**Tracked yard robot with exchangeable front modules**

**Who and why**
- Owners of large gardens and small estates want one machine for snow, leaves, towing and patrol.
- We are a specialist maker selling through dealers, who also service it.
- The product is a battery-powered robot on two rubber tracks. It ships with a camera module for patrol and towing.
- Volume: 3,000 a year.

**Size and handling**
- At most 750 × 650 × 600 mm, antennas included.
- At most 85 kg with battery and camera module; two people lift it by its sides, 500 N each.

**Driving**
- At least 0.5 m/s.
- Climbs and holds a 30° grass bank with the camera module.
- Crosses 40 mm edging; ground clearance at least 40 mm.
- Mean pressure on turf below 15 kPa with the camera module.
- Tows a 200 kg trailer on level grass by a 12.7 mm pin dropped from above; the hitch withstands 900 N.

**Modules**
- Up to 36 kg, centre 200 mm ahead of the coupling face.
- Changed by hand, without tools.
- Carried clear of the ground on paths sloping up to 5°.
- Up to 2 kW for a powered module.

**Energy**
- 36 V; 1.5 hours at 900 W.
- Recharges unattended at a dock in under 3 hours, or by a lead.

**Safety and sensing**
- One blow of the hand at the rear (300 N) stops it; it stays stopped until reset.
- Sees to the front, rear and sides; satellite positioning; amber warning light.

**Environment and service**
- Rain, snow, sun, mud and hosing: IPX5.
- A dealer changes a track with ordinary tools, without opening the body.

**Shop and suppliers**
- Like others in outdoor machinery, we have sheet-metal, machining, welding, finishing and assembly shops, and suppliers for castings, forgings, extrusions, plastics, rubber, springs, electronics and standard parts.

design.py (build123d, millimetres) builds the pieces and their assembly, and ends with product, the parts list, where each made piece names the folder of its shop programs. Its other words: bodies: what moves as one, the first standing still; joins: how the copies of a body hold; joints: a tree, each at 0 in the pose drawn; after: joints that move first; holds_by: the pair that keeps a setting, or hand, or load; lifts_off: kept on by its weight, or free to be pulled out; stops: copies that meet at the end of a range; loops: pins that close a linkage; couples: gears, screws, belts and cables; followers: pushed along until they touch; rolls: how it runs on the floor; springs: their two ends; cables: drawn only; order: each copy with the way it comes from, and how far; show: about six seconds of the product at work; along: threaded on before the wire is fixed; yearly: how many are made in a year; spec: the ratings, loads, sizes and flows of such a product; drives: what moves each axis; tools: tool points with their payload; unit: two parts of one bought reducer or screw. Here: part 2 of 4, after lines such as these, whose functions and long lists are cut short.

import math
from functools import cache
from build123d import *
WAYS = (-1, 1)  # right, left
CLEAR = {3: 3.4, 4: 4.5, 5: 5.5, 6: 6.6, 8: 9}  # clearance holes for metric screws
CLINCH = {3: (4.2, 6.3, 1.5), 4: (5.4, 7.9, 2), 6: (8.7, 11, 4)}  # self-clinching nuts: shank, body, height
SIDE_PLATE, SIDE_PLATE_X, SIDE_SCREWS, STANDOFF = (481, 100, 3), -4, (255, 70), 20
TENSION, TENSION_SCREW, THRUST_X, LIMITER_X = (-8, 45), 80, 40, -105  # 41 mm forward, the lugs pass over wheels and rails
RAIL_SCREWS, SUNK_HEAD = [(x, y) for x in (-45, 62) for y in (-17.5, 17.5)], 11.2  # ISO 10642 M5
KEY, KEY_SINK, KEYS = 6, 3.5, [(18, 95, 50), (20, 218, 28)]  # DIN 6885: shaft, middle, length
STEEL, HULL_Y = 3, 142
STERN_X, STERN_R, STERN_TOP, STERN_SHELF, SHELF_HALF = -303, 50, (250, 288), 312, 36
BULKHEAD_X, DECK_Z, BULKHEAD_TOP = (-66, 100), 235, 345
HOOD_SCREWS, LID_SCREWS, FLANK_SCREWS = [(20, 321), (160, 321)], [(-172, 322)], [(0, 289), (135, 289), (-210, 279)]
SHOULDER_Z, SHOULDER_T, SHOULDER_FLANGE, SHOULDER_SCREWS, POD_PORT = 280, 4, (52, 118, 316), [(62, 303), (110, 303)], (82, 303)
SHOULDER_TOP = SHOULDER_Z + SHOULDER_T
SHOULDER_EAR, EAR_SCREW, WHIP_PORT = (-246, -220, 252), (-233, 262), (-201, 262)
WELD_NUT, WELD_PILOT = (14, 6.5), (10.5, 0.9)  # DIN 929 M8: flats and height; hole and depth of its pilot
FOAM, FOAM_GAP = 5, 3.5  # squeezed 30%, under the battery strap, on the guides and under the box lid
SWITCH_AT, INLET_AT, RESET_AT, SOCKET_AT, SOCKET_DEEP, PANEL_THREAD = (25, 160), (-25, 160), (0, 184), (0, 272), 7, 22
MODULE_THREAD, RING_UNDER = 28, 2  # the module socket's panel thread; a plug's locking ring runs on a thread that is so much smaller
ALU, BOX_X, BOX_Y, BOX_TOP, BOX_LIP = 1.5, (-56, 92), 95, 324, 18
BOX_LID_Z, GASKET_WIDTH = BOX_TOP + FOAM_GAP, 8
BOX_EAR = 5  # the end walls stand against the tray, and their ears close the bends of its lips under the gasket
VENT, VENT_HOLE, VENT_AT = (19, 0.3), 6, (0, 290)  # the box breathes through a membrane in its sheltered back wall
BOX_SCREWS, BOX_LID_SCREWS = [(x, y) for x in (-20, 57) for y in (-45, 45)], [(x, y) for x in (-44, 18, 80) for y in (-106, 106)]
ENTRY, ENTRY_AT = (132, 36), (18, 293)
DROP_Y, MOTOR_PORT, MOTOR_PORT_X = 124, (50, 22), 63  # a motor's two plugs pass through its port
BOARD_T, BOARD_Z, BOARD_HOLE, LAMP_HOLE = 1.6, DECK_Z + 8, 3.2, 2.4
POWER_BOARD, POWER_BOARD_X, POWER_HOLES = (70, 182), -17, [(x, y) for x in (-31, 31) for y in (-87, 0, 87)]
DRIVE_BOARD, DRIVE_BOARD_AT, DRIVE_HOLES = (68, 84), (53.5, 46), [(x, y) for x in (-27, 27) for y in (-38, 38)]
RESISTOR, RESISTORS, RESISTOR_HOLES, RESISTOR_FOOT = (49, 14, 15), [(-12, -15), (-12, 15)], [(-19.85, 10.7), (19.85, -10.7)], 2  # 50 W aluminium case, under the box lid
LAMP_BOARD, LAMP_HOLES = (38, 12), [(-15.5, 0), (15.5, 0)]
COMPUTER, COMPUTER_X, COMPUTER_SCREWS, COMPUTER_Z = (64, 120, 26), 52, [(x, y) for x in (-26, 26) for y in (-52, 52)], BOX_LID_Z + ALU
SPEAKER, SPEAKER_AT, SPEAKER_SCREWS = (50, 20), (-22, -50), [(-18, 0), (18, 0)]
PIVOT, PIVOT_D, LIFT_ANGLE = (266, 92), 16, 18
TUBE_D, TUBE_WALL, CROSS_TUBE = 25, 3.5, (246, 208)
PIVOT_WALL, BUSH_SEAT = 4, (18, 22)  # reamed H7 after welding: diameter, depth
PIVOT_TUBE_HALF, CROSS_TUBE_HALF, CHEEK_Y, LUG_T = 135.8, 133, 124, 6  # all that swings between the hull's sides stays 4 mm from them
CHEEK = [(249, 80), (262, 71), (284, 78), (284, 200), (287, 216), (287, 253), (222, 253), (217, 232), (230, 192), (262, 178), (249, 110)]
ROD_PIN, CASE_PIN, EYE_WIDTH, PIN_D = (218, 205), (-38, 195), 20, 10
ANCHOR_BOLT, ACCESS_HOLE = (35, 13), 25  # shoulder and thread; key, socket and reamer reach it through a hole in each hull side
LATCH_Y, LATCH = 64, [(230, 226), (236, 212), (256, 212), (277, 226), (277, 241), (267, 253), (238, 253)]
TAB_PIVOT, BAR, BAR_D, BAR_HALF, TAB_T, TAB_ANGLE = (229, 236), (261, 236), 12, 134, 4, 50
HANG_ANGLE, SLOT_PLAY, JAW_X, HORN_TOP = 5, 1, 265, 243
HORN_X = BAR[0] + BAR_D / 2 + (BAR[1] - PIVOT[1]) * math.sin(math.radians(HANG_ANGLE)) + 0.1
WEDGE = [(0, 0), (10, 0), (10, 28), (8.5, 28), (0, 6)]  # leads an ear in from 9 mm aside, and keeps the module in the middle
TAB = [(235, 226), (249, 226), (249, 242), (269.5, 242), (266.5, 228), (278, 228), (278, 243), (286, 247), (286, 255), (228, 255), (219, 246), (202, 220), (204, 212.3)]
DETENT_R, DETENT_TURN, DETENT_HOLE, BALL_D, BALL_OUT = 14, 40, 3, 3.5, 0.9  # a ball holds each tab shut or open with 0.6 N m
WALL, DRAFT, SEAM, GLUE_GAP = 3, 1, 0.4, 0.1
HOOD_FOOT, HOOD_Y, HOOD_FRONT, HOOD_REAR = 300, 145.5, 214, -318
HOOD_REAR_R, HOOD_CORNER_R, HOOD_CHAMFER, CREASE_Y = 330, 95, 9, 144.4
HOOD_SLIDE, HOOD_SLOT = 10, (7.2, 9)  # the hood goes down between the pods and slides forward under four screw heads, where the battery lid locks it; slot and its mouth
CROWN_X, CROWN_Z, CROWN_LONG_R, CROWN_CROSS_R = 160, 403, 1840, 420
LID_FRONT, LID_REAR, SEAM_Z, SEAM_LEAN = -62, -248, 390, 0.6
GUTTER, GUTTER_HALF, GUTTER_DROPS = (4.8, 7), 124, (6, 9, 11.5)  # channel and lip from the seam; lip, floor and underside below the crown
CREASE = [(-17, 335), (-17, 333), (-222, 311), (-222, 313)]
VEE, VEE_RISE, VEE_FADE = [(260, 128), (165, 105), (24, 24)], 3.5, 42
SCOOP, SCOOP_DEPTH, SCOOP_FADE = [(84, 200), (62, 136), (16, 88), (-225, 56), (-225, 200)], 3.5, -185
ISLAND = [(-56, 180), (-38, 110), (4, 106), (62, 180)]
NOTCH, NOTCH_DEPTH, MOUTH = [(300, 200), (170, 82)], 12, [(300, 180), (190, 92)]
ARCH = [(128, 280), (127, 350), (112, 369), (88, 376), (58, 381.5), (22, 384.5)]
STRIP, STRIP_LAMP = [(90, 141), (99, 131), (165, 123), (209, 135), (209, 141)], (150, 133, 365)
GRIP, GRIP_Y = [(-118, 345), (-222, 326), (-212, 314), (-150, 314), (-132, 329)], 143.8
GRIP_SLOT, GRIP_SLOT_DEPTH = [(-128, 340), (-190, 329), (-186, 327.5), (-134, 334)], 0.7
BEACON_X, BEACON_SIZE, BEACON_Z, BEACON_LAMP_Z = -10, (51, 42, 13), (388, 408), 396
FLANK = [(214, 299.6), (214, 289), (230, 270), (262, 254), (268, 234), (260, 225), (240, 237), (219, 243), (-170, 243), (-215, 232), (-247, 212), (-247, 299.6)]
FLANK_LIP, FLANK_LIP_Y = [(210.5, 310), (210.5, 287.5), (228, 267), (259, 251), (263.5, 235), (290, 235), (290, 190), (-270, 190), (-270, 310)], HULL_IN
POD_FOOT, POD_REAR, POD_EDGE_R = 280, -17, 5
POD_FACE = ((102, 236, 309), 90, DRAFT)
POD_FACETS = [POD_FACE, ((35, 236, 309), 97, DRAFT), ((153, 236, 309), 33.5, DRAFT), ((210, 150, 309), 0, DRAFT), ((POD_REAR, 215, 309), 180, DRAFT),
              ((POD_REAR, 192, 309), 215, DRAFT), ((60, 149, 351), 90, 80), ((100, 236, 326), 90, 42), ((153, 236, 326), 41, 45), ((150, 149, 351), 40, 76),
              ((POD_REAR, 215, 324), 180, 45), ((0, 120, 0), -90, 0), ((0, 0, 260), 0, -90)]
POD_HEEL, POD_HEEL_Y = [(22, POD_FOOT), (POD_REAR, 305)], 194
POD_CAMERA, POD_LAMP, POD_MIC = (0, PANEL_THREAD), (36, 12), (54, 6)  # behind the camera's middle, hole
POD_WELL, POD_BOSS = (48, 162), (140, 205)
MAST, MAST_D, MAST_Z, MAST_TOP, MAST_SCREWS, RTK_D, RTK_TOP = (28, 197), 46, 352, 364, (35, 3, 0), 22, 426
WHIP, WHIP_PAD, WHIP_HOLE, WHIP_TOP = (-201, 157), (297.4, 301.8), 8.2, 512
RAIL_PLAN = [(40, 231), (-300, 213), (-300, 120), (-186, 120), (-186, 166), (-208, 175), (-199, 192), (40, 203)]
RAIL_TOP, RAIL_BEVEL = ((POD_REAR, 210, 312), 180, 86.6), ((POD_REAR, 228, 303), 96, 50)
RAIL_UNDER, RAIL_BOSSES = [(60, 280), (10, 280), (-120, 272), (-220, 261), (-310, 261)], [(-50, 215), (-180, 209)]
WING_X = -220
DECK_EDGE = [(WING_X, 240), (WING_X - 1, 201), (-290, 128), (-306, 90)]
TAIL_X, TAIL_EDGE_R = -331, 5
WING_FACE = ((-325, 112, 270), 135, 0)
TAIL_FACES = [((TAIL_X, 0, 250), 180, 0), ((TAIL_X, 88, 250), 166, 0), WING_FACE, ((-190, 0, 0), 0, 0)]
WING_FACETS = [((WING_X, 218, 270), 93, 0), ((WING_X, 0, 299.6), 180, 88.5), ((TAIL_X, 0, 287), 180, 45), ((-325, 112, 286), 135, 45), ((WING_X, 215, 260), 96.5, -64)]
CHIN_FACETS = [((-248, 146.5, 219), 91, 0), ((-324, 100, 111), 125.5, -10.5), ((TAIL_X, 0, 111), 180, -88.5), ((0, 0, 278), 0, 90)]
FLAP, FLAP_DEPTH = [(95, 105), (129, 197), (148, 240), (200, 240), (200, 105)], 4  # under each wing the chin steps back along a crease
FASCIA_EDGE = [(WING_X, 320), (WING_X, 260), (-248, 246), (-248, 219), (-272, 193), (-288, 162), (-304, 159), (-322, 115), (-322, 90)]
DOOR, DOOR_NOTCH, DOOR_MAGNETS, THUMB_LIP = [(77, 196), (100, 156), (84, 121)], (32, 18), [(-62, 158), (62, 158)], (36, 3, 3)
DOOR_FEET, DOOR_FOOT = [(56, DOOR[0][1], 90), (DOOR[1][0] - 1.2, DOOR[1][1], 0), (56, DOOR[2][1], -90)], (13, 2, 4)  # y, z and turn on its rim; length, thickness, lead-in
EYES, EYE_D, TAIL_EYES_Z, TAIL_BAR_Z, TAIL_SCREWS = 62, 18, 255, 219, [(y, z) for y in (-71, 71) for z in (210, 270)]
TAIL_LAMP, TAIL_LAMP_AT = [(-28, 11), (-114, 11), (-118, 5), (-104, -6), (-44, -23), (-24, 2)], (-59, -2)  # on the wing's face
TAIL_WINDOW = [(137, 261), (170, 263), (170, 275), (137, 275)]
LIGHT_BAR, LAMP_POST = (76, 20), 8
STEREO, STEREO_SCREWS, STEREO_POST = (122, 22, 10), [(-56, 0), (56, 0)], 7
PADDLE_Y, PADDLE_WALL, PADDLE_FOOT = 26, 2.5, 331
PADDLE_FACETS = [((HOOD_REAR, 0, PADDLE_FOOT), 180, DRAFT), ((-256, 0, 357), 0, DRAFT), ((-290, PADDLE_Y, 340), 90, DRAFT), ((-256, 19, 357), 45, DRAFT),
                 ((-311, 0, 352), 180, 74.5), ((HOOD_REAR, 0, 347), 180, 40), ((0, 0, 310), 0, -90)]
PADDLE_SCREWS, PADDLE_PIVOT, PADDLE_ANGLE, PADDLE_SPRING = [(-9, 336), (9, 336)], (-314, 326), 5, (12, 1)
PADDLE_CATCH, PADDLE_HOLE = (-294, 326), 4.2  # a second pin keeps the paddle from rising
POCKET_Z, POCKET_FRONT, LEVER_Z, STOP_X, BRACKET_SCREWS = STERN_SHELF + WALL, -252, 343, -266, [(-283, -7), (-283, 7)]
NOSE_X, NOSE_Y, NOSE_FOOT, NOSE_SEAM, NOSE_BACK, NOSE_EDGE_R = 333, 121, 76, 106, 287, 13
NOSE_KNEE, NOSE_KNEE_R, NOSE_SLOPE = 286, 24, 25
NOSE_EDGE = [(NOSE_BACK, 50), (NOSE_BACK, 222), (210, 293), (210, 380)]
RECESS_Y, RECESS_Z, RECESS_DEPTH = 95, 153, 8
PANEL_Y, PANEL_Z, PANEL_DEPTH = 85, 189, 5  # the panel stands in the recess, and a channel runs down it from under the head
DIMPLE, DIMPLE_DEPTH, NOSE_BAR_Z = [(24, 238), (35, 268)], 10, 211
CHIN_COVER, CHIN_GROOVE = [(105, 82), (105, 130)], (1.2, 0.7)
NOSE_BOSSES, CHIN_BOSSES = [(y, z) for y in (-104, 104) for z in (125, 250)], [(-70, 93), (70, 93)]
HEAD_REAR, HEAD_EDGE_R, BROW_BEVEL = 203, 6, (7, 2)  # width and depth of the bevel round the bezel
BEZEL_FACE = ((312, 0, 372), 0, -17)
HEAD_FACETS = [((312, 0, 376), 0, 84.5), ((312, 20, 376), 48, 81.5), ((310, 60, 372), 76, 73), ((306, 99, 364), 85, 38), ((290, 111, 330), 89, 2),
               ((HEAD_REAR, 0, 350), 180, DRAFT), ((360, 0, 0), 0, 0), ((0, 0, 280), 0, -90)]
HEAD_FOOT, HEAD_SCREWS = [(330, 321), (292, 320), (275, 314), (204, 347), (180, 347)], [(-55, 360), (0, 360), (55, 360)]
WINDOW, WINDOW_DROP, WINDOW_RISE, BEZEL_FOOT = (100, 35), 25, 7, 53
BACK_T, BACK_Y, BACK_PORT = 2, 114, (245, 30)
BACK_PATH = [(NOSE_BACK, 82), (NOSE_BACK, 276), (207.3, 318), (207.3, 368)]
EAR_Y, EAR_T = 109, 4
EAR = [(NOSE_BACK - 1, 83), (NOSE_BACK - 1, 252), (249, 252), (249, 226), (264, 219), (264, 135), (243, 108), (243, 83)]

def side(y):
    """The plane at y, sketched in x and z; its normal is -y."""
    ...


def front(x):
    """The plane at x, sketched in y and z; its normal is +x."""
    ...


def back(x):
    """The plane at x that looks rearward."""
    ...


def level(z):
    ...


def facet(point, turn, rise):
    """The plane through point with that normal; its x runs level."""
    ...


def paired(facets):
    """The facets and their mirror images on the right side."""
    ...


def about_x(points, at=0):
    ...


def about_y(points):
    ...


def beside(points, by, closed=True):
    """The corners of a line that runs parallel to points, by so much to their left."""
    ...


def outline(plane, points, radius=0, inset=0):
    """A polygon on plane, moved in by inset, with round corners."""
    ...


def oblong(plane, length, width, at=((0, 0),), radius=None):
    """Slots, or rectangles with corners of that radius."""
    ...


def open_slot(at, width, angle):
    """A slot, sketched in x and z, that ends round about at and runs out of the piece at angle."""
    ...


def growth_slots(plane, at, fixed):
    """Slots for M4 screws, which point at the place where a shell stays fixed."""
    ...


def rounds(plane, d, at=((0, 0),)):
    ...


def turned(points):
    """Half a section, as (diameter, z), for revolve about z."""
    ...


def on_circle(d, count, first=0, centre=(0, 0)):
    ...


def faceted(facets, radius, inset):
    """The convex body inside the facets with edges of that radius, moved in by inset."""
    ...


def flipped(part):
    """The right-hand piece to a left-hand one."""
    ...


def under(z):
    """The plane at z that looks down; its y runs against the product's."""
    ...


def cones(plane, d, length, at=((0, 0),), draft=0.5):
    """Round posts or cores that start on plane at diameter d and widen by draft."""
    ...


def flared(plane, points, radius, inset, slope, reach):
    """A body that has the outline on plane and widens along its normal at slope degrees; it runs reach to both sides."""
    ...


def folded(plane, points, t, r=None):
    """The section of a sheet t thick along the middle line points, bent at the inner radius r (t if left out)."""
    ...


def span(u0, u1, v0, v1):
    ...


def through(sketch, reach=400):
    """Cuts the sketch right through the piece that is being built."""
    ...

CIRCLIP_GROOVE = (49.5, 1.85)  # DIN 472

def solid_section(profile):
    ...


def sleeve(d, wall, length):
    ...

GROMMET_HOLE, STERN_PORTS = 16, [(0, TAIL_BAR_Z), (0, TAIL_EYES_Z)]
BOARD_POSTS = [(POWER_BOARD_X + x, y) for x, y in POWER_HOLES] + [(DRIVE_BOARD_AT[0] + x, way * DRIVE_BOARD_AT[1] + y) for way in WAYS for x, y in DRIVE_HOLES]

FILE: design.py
UNIT_SCREWS = [(COMPUTER_X + x, y) for x, y in COMPUTER_SCREWS] + [(SPEAKER_AT[0] + x, SPEAKER_AT[1] + y) for x, y in SPEAKER_SCREWS]
RESISTOR_SCREWS = [(x + u, y + v) for x, y in RESISTORS for u, v in RESISTOR_HOLES]


@cache
def make_box_tray():
    wall, top = BOX_Y - ALU / 2, BOX_TOP - ALU / 2
    with BuildPart() as tray:
        extrude(folded(front(BOX_X[0] + ALU), about_y([(BOX_Y + BOX_LIP, top), (wall, top), (wall, DECK_Z + ALU / 2)]), ALU), BOX_X[1] - BOX_X[0] - 2 * ALU)
        through(oblong(side(0), *ENTRY, [ENTRY_AT], 4))
        through(rounds(Plane.XY, CLEAR[4], BOX_SCREWS))
        through(rounds(Plane.XY, CLINCH[3][0], BOX_LID_SCREWS + BOARD_POSTS))
    return tray.part


def box_end():
    tip, under = BOX_Y + BOX_LIP, BOX_TOP - BOX_EAR
    with BuildPart() as wall:
        extrude(outline(front(0), about_y([(BOX_Y, DECK_Z), (BOX_Y, under), (tip, under), (tip, BOX_TOP)])), ALU)
        fillet(wall.edges().filter_by(Axis.X).group_by(Axis.Z)[0], 2 * ALU)
        fillet(wall.edges().filter_by(Axis.X).group_by(Axis.Z)[-2], ALU)
    return wall.part


@cache
def make_box_back():
    with BuildPart() as wall:
        add(box_end())
        through(rounds(front(0), VENT_HOLE, [VENT_AT]))
    return wall.part


@cache
def make_box_front():
    with BuildPart() as wall:
        add(box_end())
        through(rounds(front(0), MODULE_THREAD + 0.5, [SOCKET_AT]))
    return wall.part


def gasket_line(inset):
    """The lid's gasket lies on the tray's lips and on the edges of its end walls; the welds are dressed flush under it."""
    return beside(span(BOX_X[0] - 3, BOX_X[1] + 3, -BOX_Y - 7, BOX_Y + 7), inset)


@cache
def make_box_gasket():
    with BuildPart() as gasket:
        extrude(outline(Plane.XY, gasket_line(0), 4), FOAM)
        through(outline(Plane.XY, gasket_line(GASKET_WIDTH), 2))
    return gasket.part


@cache
def make_box_lid():
    rear, fore, top = BOX_X[0] - 5.5, BOX_X[1] + 5.5, BOX_LID_Z + ALU / 2
    with BuildPart() as lid:
        extrude(folded(side(0), [(fore, top - 13), (fore, top), (rear, top), (rear, top - 13)], ALU), BOX_Y + BOX_LIP, both=True)
        through(rounds(Plane.XY, CLEAR[3], BOX_LID_SCREWS + UNIT_SCREWS))
        through(rounds(Plane.XY, CLINCH[3][0], RESISTOR_SCREWS))
    return lid.part


def board(size, holes, d):
    with BuildPart() as laminate:
        extrude(oblong(Plane.XY, *size, radius=2), BOARD_T)
        through(rounds(Plane.XY, d, holes))
    return laminate.part


def make_power_board():
    return board(POWER_BOARD, POWER_HOLES, BOARD_HOLE)


def make_drive_board():
    return board(DRIVE_BOARD, DRIVE_HOLES, BOARD_HOLE)


def make_lamp_board():
    return board(LAMP_BOARD, LAMP_HOLES, LAMP_HOLE)


# Lift cradle

PIVOT_SHAFT_HALF, PIVOT_GROOVE = HULL_Y + 6, (12, HULL_Y + 1.2, 1.35)  # DIN 6799 12, over shims chosen to the welded hull's width
DETENT, DETENT_OPEN = (on_circle(2 * DETENT_R, 1, turn, TAB_PIVOT)[0] for turn in (DETENT_TURN, DETENT_TURN - TAB_ANGLE))


@cache
def make_pivot_tube():
    d, deep = BUSH_SEAT
    with BuildPart() as tube:
        add(sleeve(TUBE_D, PIVOT_WALL, 2 * PIVOT_TUBE_HALF))
        for z, way in ((0, 1), (2 * PIVOT_TUBE_HALF, -1)):
            extrude(rounds(level(z), d), way * deep, mode=Mode.SUBTRACT)
    return tube.part


def make_cross_tube():
    return sleeve(TUBE_D, TUBE_WALL, 2 * CROSS_TUBE_HALF)


@cache
def make_guide_wedge():
    with BuildPart() as wedge:
        extrude(outline(front(0), WEDGE), TAB_T / 2, both=True)
    return wedge.part


@cache
def make_pivot_shaft():
    d, start, wide = PIVOT_GROOVE
    with BuildPart() as shaft:
        revolve(solid_section([(PIVOT_D, 0), (PIVOT_D, start), (d, start), (d, start + wide), (PIVOT_D, start + wide), (PIVOT_D, PIVOT_SHAFT_HALF - 1), (PIVOT_D - 2, PIVOT_SHAFT_HALF)]), Axis.Z)
        mirror(about=Plane.XY)
    return shaft.part


@cache
def make_cheek():
    x, z = BAR
    with BuildPart() as cheek:
        extrude(outline(side(LUG_T), CHEEK, 6), LUG_T)
        through(rounds(side(0), TUBE_D + 0.2, [PIVOT, CROSS_TUBE]))
        through(outline(side(0), span(x - BAR_D / 2 - 1, HORN_X, z - BAR_D / 2 - 1, z + BAR_D / 2 + 1), 5))
        through(outline(side(0), [(JAW_X, z), (HORN_X, z), (HORN_X, HORN_TOP - 3), (HORN_X + 3, HORN_TOP), (300, HORN_TOP), (300, 260), (JAW_X - 7, 260), (JAW_X, 246)]))
        through(rounds(side(0), 6.2, [TAB_PIVOT]))
        through(rounds(side(0), 6, [DETENT]))
    return cheek.part


@cache
def make_clevis_lug():
    x, z = ROD_PIN
    with BuildPart() as lug:
        extrude(outline(side(LUG_T), [(x - 12, z - 11), (CROSS_TUBE[0] - 6, z - 9), (CROSS_TUBE[0] - 6, z + 15), (x - 12, z + 11)]), LUG_T)
        fillet(lug.edges().filter_by(Axis.Y).group_by(Axis.X)[0], 8)
        through(rounds(side(0), TUBE_D, [CROSS_TUBE]))
        through(rounds(side(0), PIN_D + 0.2, [ROD_PIN]))
    return lug.part


@cache
def make_latch_lug():
    (x, z), half = BAR, (BAR_D + SLOT_PLAY) / 2
    with BuildPart() as lug:
        extrude(outline(side(LUG_T), LATCH, 4), LUG_T)
        through(rounds(side(0), TUBE_D, [CROSS_TUBE]))
        through(open_slot((x + SLOT_PLAY / 2 - 0.05, z), 2 * half, 0))
        through(outline(side(0), [(JAW_X - 2, z + half), (JAW_X - 2, z), (290, z), (290, 260), (JAW_X - 7, 260), (JAW_X, z + half + 2)]))
    return lug.part


@cache
def make_locking_tab():
    """It lies beside the module, where a finger reaches its tip. Its hook is undercut by 12 degrees, so that the bar's pull draws it shut."""
    with BuildPart() as tab:
        extrude(outline(side(TAB_T), TAB, 2), TAB_T)
        through(rounds(side(0), 6.2, [TAB_PIVOT]))
        through(rounds(side(0), DETENT_HOLE, [DETENT, DETENT_OPEN]))
    return tab.part


# Hood, battery lid and tail cap are cut from one skin. A skin at an inset of WALL is the room inside it.

@cache
def crown(drop, slope=0.0):
    """The barrel that the hood's top lies on, dropped by so much at its summit and by slope more for each mm forward."""
    centre = (CROWN_X - slope * CROWN_LONG_R, 0, CROWN_Z - CROWN_LONG_R + slope ** 2 * CROWN_LONG_R / 2)
    top, wide = CROWN_LONG_R - drop, 190
    sag = wide ** 2 / (2 * CROWN_CROSS_R)
    with BuildPart() as barrel:
        with BuildSketch(Plane(Pos(centre) * Rot(0, -20, 0) * Plane.YZ.location)):
            with BuildLine():
                Bezier((-wide, top - sag), (0, top + sag), (wide, top - sag))
                Polyline((wide, top - sag), (wide, top - 200), (-wide, top - 200), (-wide, top - sag))
            make_face()
        revolve(axis=Axis(centre, (0, 1, 0)), revolution_arc=27)
    return barrel.part


def hood_plan(inset, below=10):
    inset -= below * math.tan(math.radians(DRAFT))
    with BuildSketch(level(HOOD_FOOT - below)) as plan:
        with Locations((HOOD_REAR + HOOD_REAR_R, 0)):
            Circle(HOOD_REAR_R - inset)
        with Locations((HOOD_FRONT - inset, 0)):
            Rectangle(700, 2 * (HOOD_Y - inset), align=(Align.MAX, Align.CENTER), mode=Mode.INTERSECT)
        fillet(plan.vertices().filter_by(lambda v: v.X < 0 and abs(v.Y) > 1), HOOD_CORNER_R - inset)
    return plan.sketch


@cache
def paddle_pocket(inset):
    with BuildPart() as pocket:
        extrude(outline(under(380), span(-340, POCKET_FRONT, -PADDLE_Y - 1, PADDLE_Y + 1), 4 + inset, -inset - 0.9), 380 - POCKET_Z + inset, taper=DRAFT)
    return pocket.part


@cache
def hood_skin(inset):
    vee_slope, scoop_slope = -VEE_RISE / (CROWN_X - VEE_FADE), SCOOP_DEPTH / (SCOOP[2][0] - SCOOP_FADE)
    with BuildPart() as walls:
        extrude(hood_plan(inset), 140, taper=DRAFT)
    with BuildPart() as vee:
        add(flared(level(396), about_x(VEE), 0, inset / 2, -35, 22))
        add(crown(inset - VEE_RISE, vee_slope), mode=Mode.INTERSECT)
        add(crown(inset + 1), mode=Mode.SUBTRACT)
    with BuildPart() as scoop:
        add(flared(Plane((0, 0, 405), x_dir=(1, 0, 0.12), z_dir=(-0.12, 0.2, 1)), SCOOP, 8, -inset / 2, 30, 22))
        add(crown(inset + scoop_slope * (CROWN_X - SCOOP_FADE), scoop_slope), mode=Mode.SUBTRACT)
        add(flared(Plane((0, 0, 411), x_dir=(1, 0, 0.09), z_dir=(-0.09, 0.25, 1)), ISLAND, 4, inset / 2, -30, 12), mode=Mode.SUBTRACT)
        mirror(about=Plane.XZ)
    with BuildPart() as notch:
        add(flared(level(CROWN_Z - NOTCH_DEPTH), about_x(NOTCH), 10, -inset * 1.2, 35, 34))
        add(crown(inset + NOTCH_DEPTH), mode=Mode.SUBTRACT)
        add(flared(level(380), about_x(MOUTH), 8, -inset, DRAFT, 100))
    with BuildPart() as skin:
        add(walls.part)
        add(crown(inset), mode=Mode.INTERSECT)
        chamfer([e for e in skin.faces().sort_by(Axis.Z)[-1].edges() if e.center().X < HOOD_FRONT - 10], HOOD_CHAMFER - inset / 2)
        add(vee.part & walls.part)
        add(scoop.part, mode=Mode.SUBTRACT)
        add(notch.part, mode=Mode.SUBTRACT)
        add(paddle_pocket(inset), mode=Mode.SUBTRACT)
    return skin.part


@cache
def hood_shell():
    with BuildPart() as shell:
        add(hood_skin(0))
        add(hood_skin(WALL), mode=Mode.SUBTRACT)
    return shell.part


SEAMS = {"front": (LID_FRONT, 1), "rear": (LID_REAR, -1)}  # x, and the way out of the lid


def by_seam(seam, near, far):
    """All that lies between two distances from one of the lid's seams, counted away from the lid; the seam leans for draft."""
    x, way = SEAMS[seam]
    with BuildPart() as slab:
        extrude(oblong(facet((x, 0, SEAM_Z), 90 - 90 * way, -SEAM_LEAN).offset(near), 520, 400, radius=0), far - near)
    return slab.part


def gutter_room(seam):
    x, way = SEAMS[seam]
    with BuildPart() as room:
        extrude(outline(level(HOOD_FOOT - 1), span(x - way * GUTTER[1], x + way * 2, -GUTTER_HALF, GUTTER_HALF)), 100, taper=SEAM_LEAN)
    return room.part


def gutter(seam):
    """It catches what runs into a seam, and lets it drip beside the battery, down to the floor's drains."""
    (x, way), (lip, floor, underside) = SEAMS[seam], GUTTER_DROPS
    with BuildPart() as channel:
        extrude(outline(under(410), span(x - way * GUTTER[0], x + way * 20, -200, 200)), 110, taper=SEAM_LEAN)
        add(crown(floor), mode=Mode.SUBTRACT)
    with BuildPart() as trough:
        add(gutter_room(seam) & crown(lip))
        add(channel.part, mode=Mode.SUBTRACT)
        add(by_seam(seam, SEAM / 2, SEAM / 2 + 2.5) & hood_skin(WALL / 2))
        add(crown(underside), mode=Mode.SUBTRACT)
    return trough.part


@cache
def under_skirt():
    with BuildPart() as rest:
        extrude(outline(level(HOOD_FOOT), span(-450, 350, -260, 260)), -100)
    return rest.part

@cache
def hood_under():
    x0, x1, top = SHOULDER_FLANGE
    with BuildPart() as rest:
        add(under_skirt())
        extrude(outline(front(MOUTH[1][0] - 8), about_y(ARCH)), 70)
        extrude(outline(side(0), [(x0 - 2, 290), (x1 + HOOD_SLIDE + 2, 290), (x1 + HOOD_SLIDE + 1, top + 1), (x0 - 1, top + 1)]), 160, both=True)
    return rest.part


@cache
def lid_under():
    with BuildPart() as rest:
        add(under_skirt())
        for seam in SEAMS:
            add(by_seam(seam, -SEAM / 2, 400))
    return rest.part


def crease(way):
    with BuildPart() as line:
        extrude(outline(side(way * CREASE_Y), CREASE), -way * 60)
    return line.part


def hood_slots(way):
    """The bayonet slots in the hood's skirt, and its crease."""
    half, near, far = HOOD_SLOT[0] / 2, HOOD_SLIDE - HOOD_SLOT[1] / 2, HOOD_SLIDE + HOOD_SLOT[1] / 2
    with BuildPart() as slots:
        for x, z in HOOD_SCREWS:
            slot = [(x - half, z + half), (x + far, z + half), (x + far + 1, HOOD_FOOT - 4), (x + near - 1, HOOD_FOOT - 4), (x + near, z - half), (x - half, z - half)]
            extrude(outline(side(way * (HOOD_Y - WALL - 1)), slot, 2.5), -way * 60)
        add(crease(way))
    return slots.part


def grip(way):
    with BuildPart() as recess:
        extrude(outline(side(way * GRIP_Y), GRIP, 3), -way * 60)
        extrude(outline(side(way * GRIP_Y), GRIP_SLOT), way * GRIP_SLOT_DEPTH)
        extrude(rounds(side(way * GRIP_Y), CLEAR[4], LID_SCREWS), way * 4)
        add(crease(way))
    return recess.part


@cache
def beacon_skin(inset):
    length, width, corner = BEACON_SIZE
    half = [(BEACON_X + u * length / 2 - u * du, width / 2 - dv) for u, du, dv in ((1, 0, corner), (1, corner, 0), (-1, corner, 0), (-1, 0, corner))]
    with BuildPart() as skin:
        extrude(outline(level(BEACON_Z[0] - 4), about_x(half), 4 - inset, inset), BEACON_Z[1] - BEACON_Z[0] + 4 - inset, taper=DRAFT)
        chamfer(skin.faces().sort_by(Axis.Z)[-1].edges(), 2.5 - inset * 0.7)
    return skin.part


def strip_window(way, inset=0):
    return outline(level(360), [(x, way * y) for x, y in STRIP], 1.5 - inset, inset)


@cache
def make_hood():
    with BuildPart() as hood:
        add(hood_shell())
        add(hood_under(), mode=Mode.SUBTRACT)
        add(by_seam("front", -400, SEAM / 2), mode=Mode.SUBTRACT)
        add(gutter("front"))
        add(beacon_skin(0), mode=Mode.SUBTRACT)
        for way in WAYS:
            extrude(strip_window(way), 50, mode=Mode.SUBTRACT)
            add(hood_slots(way), mode=Mode.SUBTRACT)
    return hood.part


@cache
def make_battery_lid():
    with BuildPart() as lid:
        add(hood_shell())
        add(lid_under(), mode=Mode.SUBTRACT)
        for way in WAYS:
            add(grip(way), mode=Mode.SUBTRACT)
    return lid.part


@cache
def make_tail_cap():
    with BuildPart() as cap:
        add(hood_shell())
        add(under_skirt(), mode=Mode.SUBTRACT)
        add(by_seam("rear", -600, SEAM / 2), mode=Mode.SUBTRACT)
        add(gutter("rear"))
        through(rounds(Plane.XY, CLEAR[4], BRACKET_SCREWS))
        through(rounds(Plane.XY, 8.5, [(STOP_X, 0)]))
    return cap.part


LAMP_POST_D, LAMP_PILOT = 4.2, 1.7


def lamp_posts(plane, length, deep):
    """The two posts of a lamp board, which lies on plane."""
    with BuildPart() as posts:
        add(cones(plane, LAMP_POST_D, length, LAMP_HOLES))
        add(cones(plane, LAMP_PILOT, deep, LAMP_HOLES, -0.5), mode=Mode.SUBTRACT)
    return posts.part


@cache
def make_left_light_strip():
    with BuildPart() as lens:
        extrude(strip_window(1, GLUE_GAP), 50)
        add(hood_shell(), mode=Mode.INTERSECT)
        add(lamp_posts(Plane(STRIP_LAMP), 20, 9) & hood_skin(WALL / 2))
    return lens.part


def make_right_light_strip():
    return flipped(make_left_light_strip())


@cache
def make_beacon():
    with BuildPart() as lens:
        add(beacon_skin(GLUE_GAP))
        add(beacon_skin(2), mode=Mode.SUBTRACT)
        split(bisect_by=level(BEACON_Z[0]))
        add(lamp_posts(Plane((BEACON_X, 0, BEACON_LAMP_Z)), BEACON_Z[1] - BEACON_LAMP_Z - 1, 9))
    return lens.part


# Stop paddle

@cache
def paddle_skin(inset):
    return faceted(paired(PADDLE_FACETS), 4, inset)


def paddle_under():
    with BuildPart() as rest:
        extrude(outline(side(0), [(-360, PADDLE_FOOT), (-312, PADDLE_FOOT), (-306, 341), (-256, 356), (-200, 356), (-200, 280), (-360, 280)]), 80, both=True)
    return rest.part


def paddle_holes():
    with BuildPart() as holes:
        extrude(rounds(front(HOOD_REAR + PADDLE_WALL + 1), CLEAR[3], PADDLE_SCREWS), -60)
    return holes.part


@cache
def make_stop_paddle():
    post = level(LEVER_Z + CLIP_T)  # a post passes the hand's blow to the lever
    with BuildPart() as paddle:
        add(paddle_skin(0))
        add(paddle_skin(PADDLE_WALL), mode=Mode.SUBTRACT)
        add(paddle_under(), mode=Mode.SUBTRACT)
        add(paddle_holes(), mode=Mode.SUBTRACT)
        add(cones(post, 9, 30, [(STOP_X, 0)]) & paddle_skin(PADDLE_WALL / 2))
        add(cones(post, 6, 30, [(STOP_X, 0)], -0.5) & paddle_skin(PADDLE_WALL), mode=Mode.SUBTRACT)
    return paddle.part


CLIP_T, LEVER_Y, LEVER_REAR = 2, 17.8, HOOD_REAR + PADDLE_WALL + 0.2


@cache
def make_paddle_lever():
    """At rest the foot of its slot lies against the catch pin; pressed, its front feet stand on the pocket's floor."""
    mid_y, mid_z = LEVER_Y - CLIP_T / 2, LEVER_Z + CLIP_T / 2
    (pivot_x, pivot_z), tilt = PADDLE_PIVOT, math.radians(PADDLE_ANGLE)
    foot = [(x, pivot_z + (POCKET_Z - pivot_z + (x - pivot_x) * math.sin(tilt)) / math.cos(tilt)) for x in (-269, -250)]
    with BuildPart() as lever:
        extrude(folded(front(-310), about_y([(mid_y, POCKET_Z), (mid_y, mid_z)]), CLIP_T), 51)
        for way in WAYS:
            extrude(outline(side(way * mid_y), [(-309, 321.5), (pivot_x - 2, 321.5), (pivot_x - 4.3, 324), (pivot_x - 4.3, 328.5), (pivot_x, 331.5), (-309, 335)]), CLIP_T / 2, both=True)
        through(outline(side(0), [(-320, POCKET_Z - 1), (-320, 321.5), (-288, 321.5), (-284, 334), (-274, 334), *foot, (-250, POCKET_Z - 1)]))
        extrude(folded(side(0), [(LEVER_REAR + CLIP_T / 2, PADDLE_FOOT), (LEVER_REAR + CLIP_T / 2, mid_z), (-305, mid_z)], CLIP_T), 13, both=True)
        through(rounds(side(0), PADDLE_HOLE, [PADDLE_PIVOT]))
        through(oblong(side(0), 4.8, 7.5, [(PADDLE_CATCH[0], PADDLE_CATCH[1] + 1.7)], 2))
        through(rounds(Plane.XY, 8, BRACKET_SCREWS))
        extrude(rounds(front(LEVER_REAR), CLINCH[3][0], PADDLE_SCREWS), CLIP_T, mode=Mode.SUBTRACT)
    return lever.part


BRACKET_Y = LEVER_Y + 0.3 + CLIP_T


@cache
def make_paddle_bracket():
    mid_y, rear = BRACKET_Y - CLIP_T / 2, PADDLE_PIVOT[0] - 4.3
    with BuildPart() as bracket:
        extrude(folded(front(rear), about_y([(mid_y, PADDLE_FOOT - 0.6), (mid_y, POCKET_Z + CLIP_T / 2)]), CLIP_T), -276.5 - rear)
        through(outline(side(0), [(-288, 331), (-276, 325), (-270, 331)]))
        through(rounds(side(0), PADDLE_HOLE, [PADDLE_PIVOT, PADDLE_CATCH]))
        through(rounds(Plane.XY, CLEAR[4], BRACKET_SCREWS))
    return bracket.part


def make_paddle_spring():
    return sleeve(*PADDLE_SPRING, LEVER_Z - POCKET_Z - 4)


# Flanks, pods and rails

def flank_under():
    with BuildPart() as rest:
        extrude(outline(side(HULL_Y), FLANK_LIP), 20, taper=-DRAFT)
    return rest.part


@cache
def make_left_flank():
    x0, x1, _ = SHOULDER_FLANGE
    with BuildPart() as flank:
        add(flared(side((FLANK_LIP_Y + HOOD_Y) / 2), FLANK, 1.5, 0.1, DRAFT, (HOOD_Y - FLANK_LIP_Y) / 2))
        add(flank_under(), mode=Mode.SUBTRACT)
        through(outline(side(0), span(x0 - 2, x1 + 2, SHOULDER_Z - 2, 310), 2))
        through(outline(side(0), span(-260, SHOULDER_EAR[1] + 2, SHOULDER_EAR[2] - 2, SHOULDER_TOP + 1), 1))
        through(rounds(side(0), CLEAR[4], FLANK_SCREWS[:1]))
        through(growth_slots(side(0), FLANK_SCREWS[1:], FLANK_SCREWS[0]))
        through(rounds(side(0), GROMMET_HOLE, [WHIP_PORT]))
    return flank.part


def make_right_flank():
    return flipped(make_left_flank())


BOSS_D, INSERT = 10, (5, 6)


@cache
def pod_skin(inset):
    with BuildPart() as skin:
        add(faceted(POD_FACETS, POD_EDGE_R, inset))
        add(cones(under(MAST_Z - inset), MAST_D - 2 * inset, 24, [(MAST[0], -MAST[1])], DRAFT))
        extrude(rounds(facet(*POD_FACE).offset(-inset), 45 - 2 * inset), -16)  # brow over the camera
        add(cones(level(SHOULDER_TOP + WALL - inset), 9 + inset * 1.5, 80, [POD_WELL], 0.7), mode=Mode.SUBTRACT)
    return skin.part


@cache
def pod_under():
    with BuildPart() as rest:
        extrude(outline(front(-100), [(60, 200), (300, 200), (300, POD_FOOT), (HOOD_Y + 1.1, POD_FOOT), (HOOD_Y - 0.2, 400), (60, 400)]), 400)
        add(extrude(outline(side(POD_HEEL_Y - 2), [*POD_HEEL, (-100, POD_HEEL[1][1]), (-100, 270), (POD_HEEL[0][0], 270)]), -108, mode=Mode.PRIVATE)
            .split(facet((0, POD_HEEL_Y, POD_FOOT), 90, -2)))
    return rest.part


def pod_holes():
    with BuildPart() as holes:
        for behind, d in (POD_CAMERA, POD_LAMP, POD_MIC):
            extrude(rounds(facet(*POD_FACE).offset(-WALL - 1), d + 0.2, [(behind, 0)]), 60)
    return holes.part


@cache
def make_left_pod():
    mast_screws = on_circle(*MAST_SCREWS, MAST)
    with BuildPart() as pod:
        add(pod_skin(0))
        add(pod_skin(WALL), mode=Mode.SUBTRACT)
        add(pod_under(), mode=Mode.SUBTRACT)
        add(cones(level(SHOULDER_TOP), BOSS_D, 70, [POD_BOSS]) & pod_skin(WALL / 2))
        add(cones(level(SHOULDER_TOP), INSERT[0], 70, [POD_BOSS], -0.5) & pod_skin(WALL), mode=Mode.SUBTRACT)
        add(cones(level(MAST_Z - 8), 5, 6, mast_screws))
        add(cones(level(MAST_Z - 8), 2.3, 8, mast_screws, -0.5), mode=Mode.SUBTRACT)
        extrude(rounds(level(MAST_Z), 16, [MAST]), -WALL, mode=Mode.SUBTRACT)
        through(rounds(Plane.XY, CLEAR[4], [POD_WELL]))
        add(pod_holes(), mode=Mode.SUBTRACT)
    return pod.part


def make_right_pod():
    return flipped(make_left_pod())


@cache
def mast_skin(inset):
    with BuildPart() as skin:
        add(cones(level(-3), MAST_D - 2 * inset, MAST_TOP - MAST_Z + 3 - inset, draft=-DRAFT))
        chamfer(skin.edges().sort_by(Axis.Z)[-1], 1.5 - inset / 3)
    return skin.part


@cache
def make_mast_foot():
    screws = on_circle(*MAST_SCREWS)
    with BuildPart() as foot:
        add(mast_skin(0))
        add(mast_skin(2.5), mode=Mode.SUBTRACT)
        split(bisect_by=Plane.XY)
        add(cones(Plane.XY, 6.4, MAST_TOP - MAST_Z - 1.5, screws))
        add(cones(Plane.XY, 3.3, MAST_TOP - MAST_Z, screws, -0.5), mode=Mode.SUBTRACT)
        through(rounds(Plane.XY, 12.2))
    return foot.part


@cache
def rail_skin(inset):
    with BuildPart() as skin:
        extrude(outline(level(250), RAIL_PLAN, 5, inset - 0.7), 70, taper=DRAFT)
        for top in (RAIL_TOP, RAIL_BEVEL):
            split(bisect_by=facet(*top).offset(-inset), keep=Keep.BOTTOM)
    return skin.part


@cache
def rail_under():
    with BuildPart() as rest:
        extrude(outline(side(50), [(120, 280), *RAIL_UNDER, (-400, 261), (-400, 200), (120, 200)]), -260)
        extrude(outline(level(240), [*DECK_EDGE, (-400, 60), (-400, 310), (WING_X, 310)], 0, -1.1), 110, taper=0.6)
        extrude(outline(level(240), [(-150, HOOD_Y), (-250, HOOD_Y), (-250, 134), (-320, 90), (-320, 50), (-150, 50)], 0, -1.1), 110, taper=0.6)
    return rest.part


def rail_heel():
    """Where the pod's heel lies over the rail."""
    (x0, z0), (x1, z1) = POD_HEEL
    with BuildPart() as heel:
        extrude(outline(side(160), [(x0 - 1, z0), (x1 - SEAM, z1 - SEAM), (x1 - 1.5, 360), (120, 360), (120, z0)]), -150)
    return heel.part


@cache
def make_left_rail():
    with BuildPart() as rail:
        add(rail_skin(0))
        add(rail_skin(WALL), mode=Mode.SUBTRACT)
        add(rail_under(), mode=Mode.SUBTRACT)
        add(rail_heel(), mode=Mode.SUBTRACT)
        add(cones(level(SHOULDER_TOP), BOSS_D, 40, RAIL_BOSSES) & rail_skin(WALL / 2))
        add(cones(level(SHOULDER_TOP), INSERT[0], 40, RAIL_BOSSES, -0.5) & rail_skin(WALL), mode=Mode.SUBTRACT)
        extrude(rounds(level(WHIP_PAD[0]), 19, [WHIP]), WHIP_PAD[1] - WHIP_PAD[0])
    return rail.part


@cache
def make_right_rail():
    with BuildPart() as rail:
        add(flipped(make_left_rail()))
        through(rounds(Plane.XY, WHIP_HOLE, [(WHIP[0], -WHIP[1])]))
    return rail.part


# Rear fascia

@cache
def fascia_skin(inset):
    flaps = [(tuple(facet(*one).offset(-FLAP_DEPTH).origin), *one[1:]) for one in (WING_FACE, CHIN_FACETS[1])]
    with BuildPart() as skin:
        add(faceted(paired(TAIL_FACES + CHIN_FACETS), TAIL_EDGE_R, inset))
        for way in WAYS:
            add(flared(front(STERN_X), [(way * y, z) for y, z in FLAP], 0, -inset, -5, 120), mode=Mode.SUBTRACT)
        add(faceted(paired(TAIL_FACES + CHIN_FACETS + flaps), TAIL_EDGE_R, inset))
        add(faceted(paired(TAIL_FACES + WING_FACETS), TAIL_EDGE_R, inset))
        add(cones(back(STERN_X - WALL + inset), 8.6 + inset * 1.5, 30, TAIL_SCREWS), mode=Mode.SUBTRACT)
    return skin.part


@cache
def fascia_under():
    with BuildPart() as rest:
        extrude(outline(side(0), [(WING_X, 360), *FASCIA_EDGE[1:], (-322, 50), (-150, 50), (-150, 360)]), 280, both=True)
        extrude(outline(level(290), about_x([(-150, 240), *DECK_EDGE])), 70)
    return rest.part


def door_plan(inset):
    return outline(front(TAIL_X - 1), about_y(DOOR), 10, inset)


EYES_AT = [(-EYES / 2, 0), (EYES / 2, 0)]
STEREO_PILOT = 2.3


def stereo_posts(plane):
    """The posts of a stereo camera, whose face lies on plane."""
    with BuildPart() as posts:
        add(cones(plane, 5.6, STEREO_POST + 1, STEREO_SCREWS))
        add(cones(plane, STEREO_PILOT, STEREO_POST, STEREO_SCREWS, -0.5), mode=Mode.SUBTRACT)
    return posts.part


REAR_CAMERA = facet((TAIL_X + WALL + STEREO_POST, 0, TAIL_EYES_Z), 180, 0)


@cache
def make_fascia():
    eyes = facet((TAIL_X, 0, TAIL_EYES_Z), 180, 0)
    with BuildPart() as fascia:
        add(fascia_skin(0))
        add(fascia_skin(WALL), mode=Mode.SUBTRACT)
        add(fascia_under(), mode=Mode.SUBTRACT)
        add(cones(eyes, EYE_D + 9, 1.2, EYES_AT, -45))
        extrude(rounds(eyes, EYE_D + 0.4, EYES_AT), 5, both=True, mode=Mode.SUBTRACT)
        add(stereo_posts(REAR_CAMERA))
        extrude(oblong(back(TAIL_X + 1), *THUMB_LIP[:2], [(0, DOOR[2][1] - THUMB_LIP[1] / 2 - 0.5)], 1), THUMB_LIP[2] + 1, taper=3)
        extrude(door_plan(0), 9, mode=Mode.SUBTRACT)
        extrude(oblong(front(TAIL_X), *LIGHT_BAR, [(0, TAIL_BAR_Z)]), WALL, mode=Mode.SUBTRACT)
        through(rounds(front(0), CLEAR[4], TAIL_SCREWS))
        for way in WAYS:
            through(outline(front(0), [(way * y, z) for y, z in TAIL_WINDOW], 3))
    return fascia.part


@cache
def make_rear_door():
    """Its feet lead it into the fascia, and stand on the stern all round its magnets."""
    magnets, (long, thick, lead_in) = back(STERN_X), DOOR_FOOT
    with BuildPart() as foot:
        loft([outline(level(z), span(-long + in_by, -SEAM - 0.2 - out_by, in_by - thick / 2, thick / 2 - in_by)) for z, in_by, out_by in ((0, 0, 0), (STERN_X - TAIL_X, 0.3, lead_in))])
    with BuildPart() as feet:
        with Locations(*[front(TAIL_X).location * Location((way * y, z), turn if way > 0 else 180 - turn) for way in WAYS for y, z, turn in DOOR_FEET]):
            add(foot.part)
        add(fascia_skin(WALL / 2), mode=Mode.INTERSECT)
    with BuildPart() as door:
        extrude(door_plan(SEAM), 9)
        add(fascia_skin(0), mode=Mode.INTERSECT)
        add(fascia_skin(WALL), mode=Mode.SUBTRACT)
        through(oblong(front(0), DOOR_NOTCH[0], 2 * DOOR_NOTCH[1], [(0, DOOR[2][1])], 3))
        add(feet.part)
        add(cones(magnets, 13.4, STERN_X - TAIL_X - 1, DOOR_MAGNETS))
        add(cones(magnets, 8.4, STERN_X - TAIL_X - WALL, DOOR_MAGNETS, -0.5), mode=Mode.SUBTRACT)
        extrude(rounds(magnets, 10.1, DOOR_MAGNETS), 3, mode=Mode.SUBTRACT)
    return door.part


TAIL_POST = WALL + LAMP_POST


@cache
def make_left_tail_lens():
    with BuildPart() as lens:
        extrude(outline(Plane.XY, TAIL_LAMP, 3), 2, taper=DRAFT)
        chamfer(lens.faces().sort_by(Axis.Z)[-1].edges(), 0.7)
        add(lamp_posts(Plane((*TAIL_LAMP_AT, -TAIL_POST)), TAIL_POST + 1, TAIL_POST - 1))
    return lens.part


@cache
def make_right_tail_lens():
    with BuildPart() as lens:
        add(mirror(make_left_tail_lens(), Plane.YZ, mode=Mode.PRIVATE))
    return lens.part


@cache
def make_light_bar():
    length, width = LIGHT_BAR
    with BuildPart() as lens:
        extrude(oblong(Plane.XY, length + 6, width + 6), -1.5)
        extrude(oblong(Plane.XY, length - 0.2, width - 0.2), 2, taper=DRAFT)
        add(lamp_posts(level(-LAMP_POST), LAMP_POST - 1, LAMP_POST - 1))
    return lens.part


# Camera module

def nose_line(drop, foot):
    """The line up the module's face, round its knee and back along its slope, sunk by drop."""
    end = (NOSE_X - 160, NOSE_KNEE + 160 * math.tan(math.radians(NOSE_SLOPE)))
    return beside([(NOSE_X, foot), (NOSE_X, NOSE_KNEE), end], drop, False)


def nose_band(inset, start, section):
    """A band from start up over the knee; its section is given as depths and half widths."""
    with BuildPart() as band:
        with BuildLine(side(0)) as path:
            FilletPolyline(*nose_line(inset, start), radius=NOSE_KNEE_R - inset)
        sweep(outline(level(start), about_x([(NOSE_X - inset - deep, half) for deep, half in section])), path.line)
    return band.part


@cache
def nose_skin(inset):
    foot, knee, end = nose_line(inset, NOSE_FOOT + inset + 0.5)
    grow, face, rise, (half, high) = inset * 0.4, NOSE_X - inset, RECESS_DEPTH - PANEL_DEPTH, DIMPLE[-1]
    with BuildPart() as raised:
        add(nose_band(inset, PANEL_Z + 20, [(PANEL_DEPTH, PANEL_Y - grow - rise), (RECESS_DEPTH + 1, PANEL_Y - grow + 1)]))
        extrude(oblong(front(face - RECESS_DEPTH - 1), 2 * (PANEL_Y - grow + 1), 42 - 2 * grow, [(0, PANEL_Z + 20)], 12), rise + 1, taper=45)
    with BuildPart() as panel:
        add(nose_band(inset, RECESS_Z + 20, [(-1, RECESS_Y + grow + 1), (RECESS_DEPTH, RECESS_Y + grow - RECESS_DEPTH)]))
        extrude(oblong(back(face + 1), 2 * (RECESS_Y + grow + 1), 42 + 2 * grow, [(0, RECESS_Z + 20)], 14), RECESS_DEPTH + 1, taper=45)
        add(raised.part, mode=Mode.SUBTRACT)
        with BuildPart(mode=Mode.PRIVATE) as dimple:
            add(flared(front(face - DIMPLE_DEPTH + 4), about_y([*DIMPLE, (half, high + 30)]), 6, -grow - 4, 45, 4))
            split(bisect_by=level(high + 2), keep=Keep.BOTTOM)
            add(nose_band(inset, high + 2, [(DIMPLE_DEPTH - 8, half + grow + 8), (DIMPLE_DEPTH, half + grow)]))
        add(dimple.part)
    with BuildPart() as skin:
        with BuildSketch(side(0)) as profile:
            Polygon(foot, knee, end, (end[0], foot[1] - 2.5), align=None)
            fillet(profile.vertices().sort_by_distance(knee)[0], NOSE_KNEE_R - inset)
            fillet(profile.vertices().sort_by_distance(foot)[0], NOSE_EDGE_R + 2 - inset)
        extrude(amount=140, both=True)
        for way in WAYS:
            split(bisect_by=facet((NOSE_BACK, way * NOSE_Y, 0), way * (90 - DRAFT), 0).offset(-inset), keep=Keep.BOTTOM)
        fillet([e for e in skin.edges() if abs(e.center().Y) > 100 and e.center().X > 200], NOSE_EDGE_R - inset)
        add(panel.part, mode=Mode.SUBTRACT)
    return skin.part


@cache
def nose_shell():
    with BuildPart() as shell:
        add(nose_skin(0))
        add(nose_skin(WALL), mode=Mode.SUBTRACT)
    return shell.part


@cache
def nose_under():
    seam = NOSE_SEAM + SEAM / 2
    with BuildPart() as rest:
        extrude(outline(side(0), [(400, seam - 0.7), (NOSE_BACK, seam + 0.5), *NOSE_EDGE[1:], (210, 420), (120, 420), (120, 20), (400, 20)]), 190, both=True)
        extrude(outline(level(303), about_x([(200, 52), (262, 50)]), 6), 117)  # the cable's way into the head
    return rest.part


@cache
def chin_under():
    seam = NOSE_SEAM - SEAM / 2
    with BuildPart() as rest:
        extrude(outline(side(0), [(400, seam + 0.7), (NOSE_BACK, seam - 0.5), (NOSE_BACK, 20), (120, 20), (120, 420), (400, 420)]), 190, both=True)
    return rest.part


def nose_bosses(at):
    plane, deep = front(NOSE_BACK + BACK_T / 2), NOSE_X - NOSE_BACK - BACK_T / 2 - WALL
    with BuildPart() as bosses:
        add(cones(plane, BOSS_D, deep + 1, at))
        add(cones(plane, INSERT[0], deep, at, -0.5), mode=Mode.SUBTRACT)
    return bosses.part


@cache
def make_nose():
    with BuildPart() as nose:
        add(nose_shell())
        add(nose_under(), mode=Mode.SUBTRACT)
        extrude(oblong(front(NOSE_X), *LIGHT_BAR, [(0, NOSE_BAR_Z)]), -PANEL_DEPTH - WALL, mode=Mode.SUBTRACT)
        loft([oblong(front(NOSE_X - PANEL_DEPTH + out), *[size + grow for size in LIGHT_BAR], [(0, NOSE_BAR_Z)]) for out, grow in ((-1.2, -1.6), (0.2, 9.6))], mode=Mode.SUBTRACT)
        add(nose_bosses(NOSE_BOSSES))
    return nose.part


@cache
def make_chin():
    (wide, deep), plane = CHIN_GROOVE, front(NOSE_X - 4)
    with BuildPart() as seam:
        add(flared(plane, about_y(CHIN_COVER), 8 + wide / 2, -wide / 2, 2, 12))
        add(flared(plane, about_y(CHIN_COVER), 8 - wide / 2, wide / 2, -2, 12), mode=Mode.SUBTRACT)
        add(nose_skin(deep), mode=Mode.SUBTRACT)
    with BuildPart() as chin:
        add(nose_shell())
        add(seam.part, mode=Mode.SUBTRACT)
        add(chin_under(), mode=Mode.SUBTRACT)
        add(nose_bosses(CHIN_BOSSES))
    return chin.part


@cache
def head_skin(inset):
    return faceted(paired(HEAD_FACETS), HEAD_EDGE_R, inset)


@cache
def head_under():
    with BuildPart() as rest:
        extrude(outline(side(0), [(400, HEAD_FOOT[0][1]), *HEAD_FOOT[1:], (120, HEAD_FOOT[-1][1]), (120, 250), (400, 250)]), 190, both=True)
        extrude(oblong(facet(*BEZEL_FACE), 380, 200, radius=0), 100)
    return rest.part


def head_holes():
    with BuildPart() as holes:
        extrude(rounds(front(HEAD_REAR + WALL + 1), CLEAR[4], HEAD_SCREWS), -60)
    return holes.part


@cache
def make_head():
    (wide, deep), bezel = BROW_BEVEL, facet(*BEZEL_FACE)
    with BuildPart() as head:
        add(head_skin(0))
        for top in (facet(*one) for one in paired(HEAD_FACETS[:4])):
            split(bisect_by=Plane(top.intersect(bezel.offset(-wide)).position, z_dir=top.z_dir * wide + bezel.z_dir * deep), keep=Keep.BOTTOM)
        add(head_skin(WALL), mode=Mode.SUBTRACT)
        add(head_under(), mode=Mode.SUBTRACT)
        add(head_holes(), mode=Mode.SUBTRACT)
    return head.part


BEZEL = facet(*BEZEL_FACE).location * Pos(0, -WINDOW_DROP, 0)


def window_frame(inset):
    length, width = WINDOW
    with BuildPart() as frame:
        extrude(oblong(level(-WALL), length + 2 - 2 * inset, width + 2 - 2 * inset), WINDOW_RISE + WALL, taper=6)
    return frame.part


@cache
def make_bezel():
    with BuildPart() as bezel:
        extrude(outline(Plane.XY, span(-130, 130, WINDOW_DROP - BEZEL_FOOT, 60)), -WALL)
        add(BEZEL.inverse() * head_skin(WALL), mode=Mode.INTERSECT)
        add(window_frame(0))
        add(window_frame(2.5), mode=Mode.SUBTRACT)
        add(stereo_posts(level(-WALL - STEREO_POST)))
    return bezel.part


@cache
def make_window():
    with BuildPart() as pane:
        extrude(oblong(level(WINDOW_RISE), WINDOW[0] - 0.5, WINDOW[1] - 0.5), 1.5, taper=15)
    return pane.part


BACK_SLOPE = math.degrees(math.atan2(BACK_PATH[2][1] - BACK_PATH[1][1], BACK_PATH[1][0] - BACK_PATH[2][0]))
BACK_GROMMET = facet((*BACK_PORT, BACK_PATH[1][1] + (NOSE_BACK - BACK_PORT[0]) * math.tan(math.radians(BACK_SLOPE))), 0, 90 - BACK_SLOPE)


@cache
def make_module_plate():
    with BuildPart() as plate:
        extrude(folded(side(0), BACK_PATH, BACK_T), BACK_Y, both=True)
        for way in WAYS:
            through(outline(front(0), [(way * 68, 380), (way * 68, 330), (way * 130, 330), (way * 130, 380)]))
            through(outline(front(0), [(way * 100, 81), (way * 120, 81), (way * 120, 101)]))
        through(rounds(front(0), CLEAR[4], NOSE_BOSSES + CHIN_BOSSES))
        through(rounds(front(0), CLINCH[4][0], HEAD_SCREWS))
        extrude(rounds(BACK_GROMMET, GROMMET_HOLE), BACK_T, both=True, mode=Mode.SUBTRACT)
    return plate.part


@cache
def make_module_ear():
    (x, z), half = PIVOT, (TUBE_D + SLOT_PLAY) / 2
    with BuildPart() as ear:
        extrude(outline(side(EAR_T), EAR, 2), EAR_T)
        through(open_slot((x, z - SLOT_PLAY / 2), 2 * half, -90))
        through(outline(side(0), [(x + u, z + v) for u, v in about_y([(half, -4), (half + 4, -10)])]))
        through(rounds(side(0), BAR_D + 0.2, [BAR]))
    return ear.part


def make_module_bar():
    with BuildPart() as bar:
        extrude(rounds(Plane.XY, BAR_D), 2 * BAR_HALF)
    return bar.part


# Standard parts

def hexagon(plane, flats):
    with BuildSketch(plane) as sketch:
        RegularPolygon(flats / 2, 6, major_radius=False)
    return sketch.sketch


def shank(d, length):
    return [(d * 0.8, -length), (d, 0.12 * d - length), (d, 0)]


@cache
def make_cap_screw(d, length):
    head, key = {4: (7, 3), 5: (8.5, 4), 6: (10, 5), 8: (13, 6)}[d]
    with BuildPart() as screw:
        revolve(solid_section([*shank(d, length), (head, 0), (head, 0.9 * d), (0.9 * head, d)]), Axis.Z)
        extrude(hexagon(level(d), key), -0.55 * d, mode=Mode.SUBTRACT)
    return screw.part


@cache
def make_button_screw(d, length):
    head, key, high = *{3: (5.7, 2), 4: (7.6, 2.5), 5: (9.5, 3), 6: (10.5, 4)}[d], 0.55 * d
    with BuildPart() as screw:
        revolve(solid_section([*shank(d, length), (head, 0), (head, 0.15 * high), (0.9 * head, 0.4 * high), (1.25 * key, high)]), Axis.Z)
        extrude(hexagon(level(high), key), -0.6 * high, mode=Mode.SUBTRACT)
    return screw.part


@cache
def make_sunk_screw(d, length):
    with BuildPart() as screw:
        revolve(solid_section([*shank(d, length)[:2], (d, (d - SUNK_HEAD) / 2), (SUNK_HEAD, 0)]), Axis.Z)
        extrude(hexagon(Plane.XY, 3), -2.2, mode=Mode.SUBTRACT)
    return screw.part

@cache
def make_tapping_screw(d, length):
    with BuildPart() as screw:
        revolve(solid_section([(0.2 * d, -length), (d, 0.8 * d - length), (d, 0), (1.9 * d, 0), (1.9 * d, 0.48 * d), (1.24 * d, 0.83 * d)]), Axis.Z)
    return screw.part


@cache
def make_tension_screw():
    with BuildPart() as screw:
        revolve(solid_section(shank(8, TENSION_SCREW)), Axis.Z)
        extrude(hexagon(Plane.XY, 13), 5.3)
    return screw.part


@cache
def make_nut(d, high, collar=0):
    flats = {3: 5.5, 6: 10, 8: 13, 12: 18}[d]
    with BuildPart() as nut:
        extrude(hexagon(Plane.XY, flats), high)
        extrude(rounds(Plane.XY, 0.9 * flats), high + collar)
        through(rounds(Plane.XY, d))
    return nut.part


@cache
def make_weld_nut():
    with BuildPart() as nut:
        extrude(hexagon(Plane.XY, WELD_NUT[0]), WELD_NUT[1])
        extrude(rounds(Plane.XY, WELD_PILOT[0] - 0.1), -WELD_PILOT[1])
        through(rounds(Plane.XY, 8))
    return nut.part


@cache
def make_panel_nut(d):
    with BuildPart() as nut:
        extrude(hexagon(Plane.XY, d + 4), 4)
        extrude(rounds(Plane.XY, d + 6), 4, mode=Mode.INTERSECT)
        through(rounds(Plane.XY, d))
    return nut.part


@cache
def make_ring(bore, outer, thick):
    """A washer, a bearing's ring or a seal."""
    return sleeve(outer, (outer - bore) / 2, thick)


@cache
def make_clip(groove, outer, thick):
    with BuildPart() as clip:
        add(make_ring(groove, outer, thick))
        through(outline(Plane.XY, about_x([(0, 0.42 * groove), (outer, 0.42 * groove)])))
    return clip.part


@cache
def make_circlip():
    with BuildPart() as clip:
        add(make_ring(42, CIRCLIP_GROOVE[0], 1.75))
        through(outline(Plane.XY, about_x([(0, 2), (30, 5)])))
    return clip.part


@cache
def make_clinch_nut(d):
    shank_d, body, high = CLINCH[d]
    with BuildPart() as nut:
        revolve(turned([(d, -0.9), (shank_d, -0.9), (shank_d, 0), (body, 0), (body, high), (d, high)]), Axis.Z)
    return nut.part


@cache
def make_insert():
    with BuildPart() as insert:
        revolve(turned(span(4, INSERT[0], -INSERT[1], 0)), Axis.Z)
    return insert.part


@cache
def make_key(length):
    with BuildPart() as key:
        extrude(oblong(Plane.XY, length, KEY), KEY)
    return key.part


@cache
def make_standoff():
    with BuildPart() as post:
        extrude(hexagon(Plane.XY, 10), STANDOFF)
        extrude(rounds(Plane.XY, 5), -5)
        extrude(rounds(level(STANDOFF), 5), -12, mode=Mode.SUBTRACT)
    return post.part


@cache
def make_clevis_pin(d, grip, groove, wide):
    with BuildPart() as pin:
        revolve(solid_section([(d - 1, -grip - wide - 0.25 * d), (d, -grip - wide - 0.25 * d + 0.5), (d, -grip - wide), (groove, -grip - wide), (groove, -grip), (d, -grip), (d, 0), (1.5 * d, 0), (1.5 * d, 0.25 * d)]), Axis.Z)
    return pin.part


@cache
def make_shoulder_screw():
    shoulder, threaded = ANCHOR_BOLT
    with BuildPart() as screw:
        revolve(solid_section([*[(d, z - shoulder) for d, z in shank(8, threaded)], (PIN_D - 1, -shoulder), (PIN_D, 0.5 - shoulder), (PIN_D, 0), (16, 0), (16, 6.5), (15, 7)]), Axis.Z)
        extrude(hexagon(level(7), 5), -4, mode=Mode.SUBTRACT)
    return screw.part


@cache
def make_pivot_bush():
    """Its bore closes by 0.08 when it is pressed in, which leaves 0.08 on the plated shaft."""
    bore, outer = PIVOT_D + 0.18, BUSH_SEAT[0] + 0.08
    with BuildPart() as bush:
        revolve(turned([(bore, -17), (outer - 0.6, -17), (outer, -16), (outer, 0), (24, 0), (24, 1), (bore, 1)]), Axis.Z)
    return bush.part


@cache
def make_detent():
    with BuildPart() as case:
        revolve(solid_section(shank(6, 14)), Axis.Z)
        extrude(rounds(Plane.XY, BALL_D + 0.1), -5, mode=Mode.SUBTRACT)
        extrude(hexagon(level(-14), 3), 3, mode=Mode.SUBTRACT)
    return case.part


@cache
def make_detent_ball():
    with BuildPart() as ball:
        with Locations((0, 0, BALL_OUT - BALL_D / 2)):
            Sphere(BALL_D / 2)
    return ball.part


@cache
def make_grommet(thick, hole=GROMMET_HOLE, bore=11):
    with BuildPart() as grommet:
        revolve(turned([(bore, -2), (hole + 0.5, -2), (hole + 2, 0), (hole, 0), (hole, thick), (hole + 2, thick), (hole + 0.5, thick + 2), (bore, thick + 2)]), Axis.Z)
    return grommet.part


@cache
def make_oval_grommet():
    with BuildPart() as grommet:
        for z, high, grow in ((-2, 2, 2), (0, STEEL, 0), (STEEL, 2, 2)):
            extrude(oblong(level(z), *[size + grow for size in MOTOR_PORT]), high)
        through(oblong(Plane.XY, *[size - 5 for size in MOTOR_PORT]))
    return grommet.part


@cache
def make_tube_plug():
    bore = TUBE_D - 2 * TUBE_WALL
    with BuildPart() as plug:
        revolve(turned([(0, 0), (bore - 4, 0), (bore - 4, -10), (bore - 1, -10), (bore + 0.2, -8), (bore + 0.2, 0), (TUBE_D, 0), (TUBE_D, 1), (TUBE_D - 2, 1.5), (0, 1.5)]), Axis.Z)
    return plug.part


@cache
def make_magnet():
    with BuildPart() as magnet:
        extrude(rounds(Plane.XY, 10), 3)
    return magnet.part
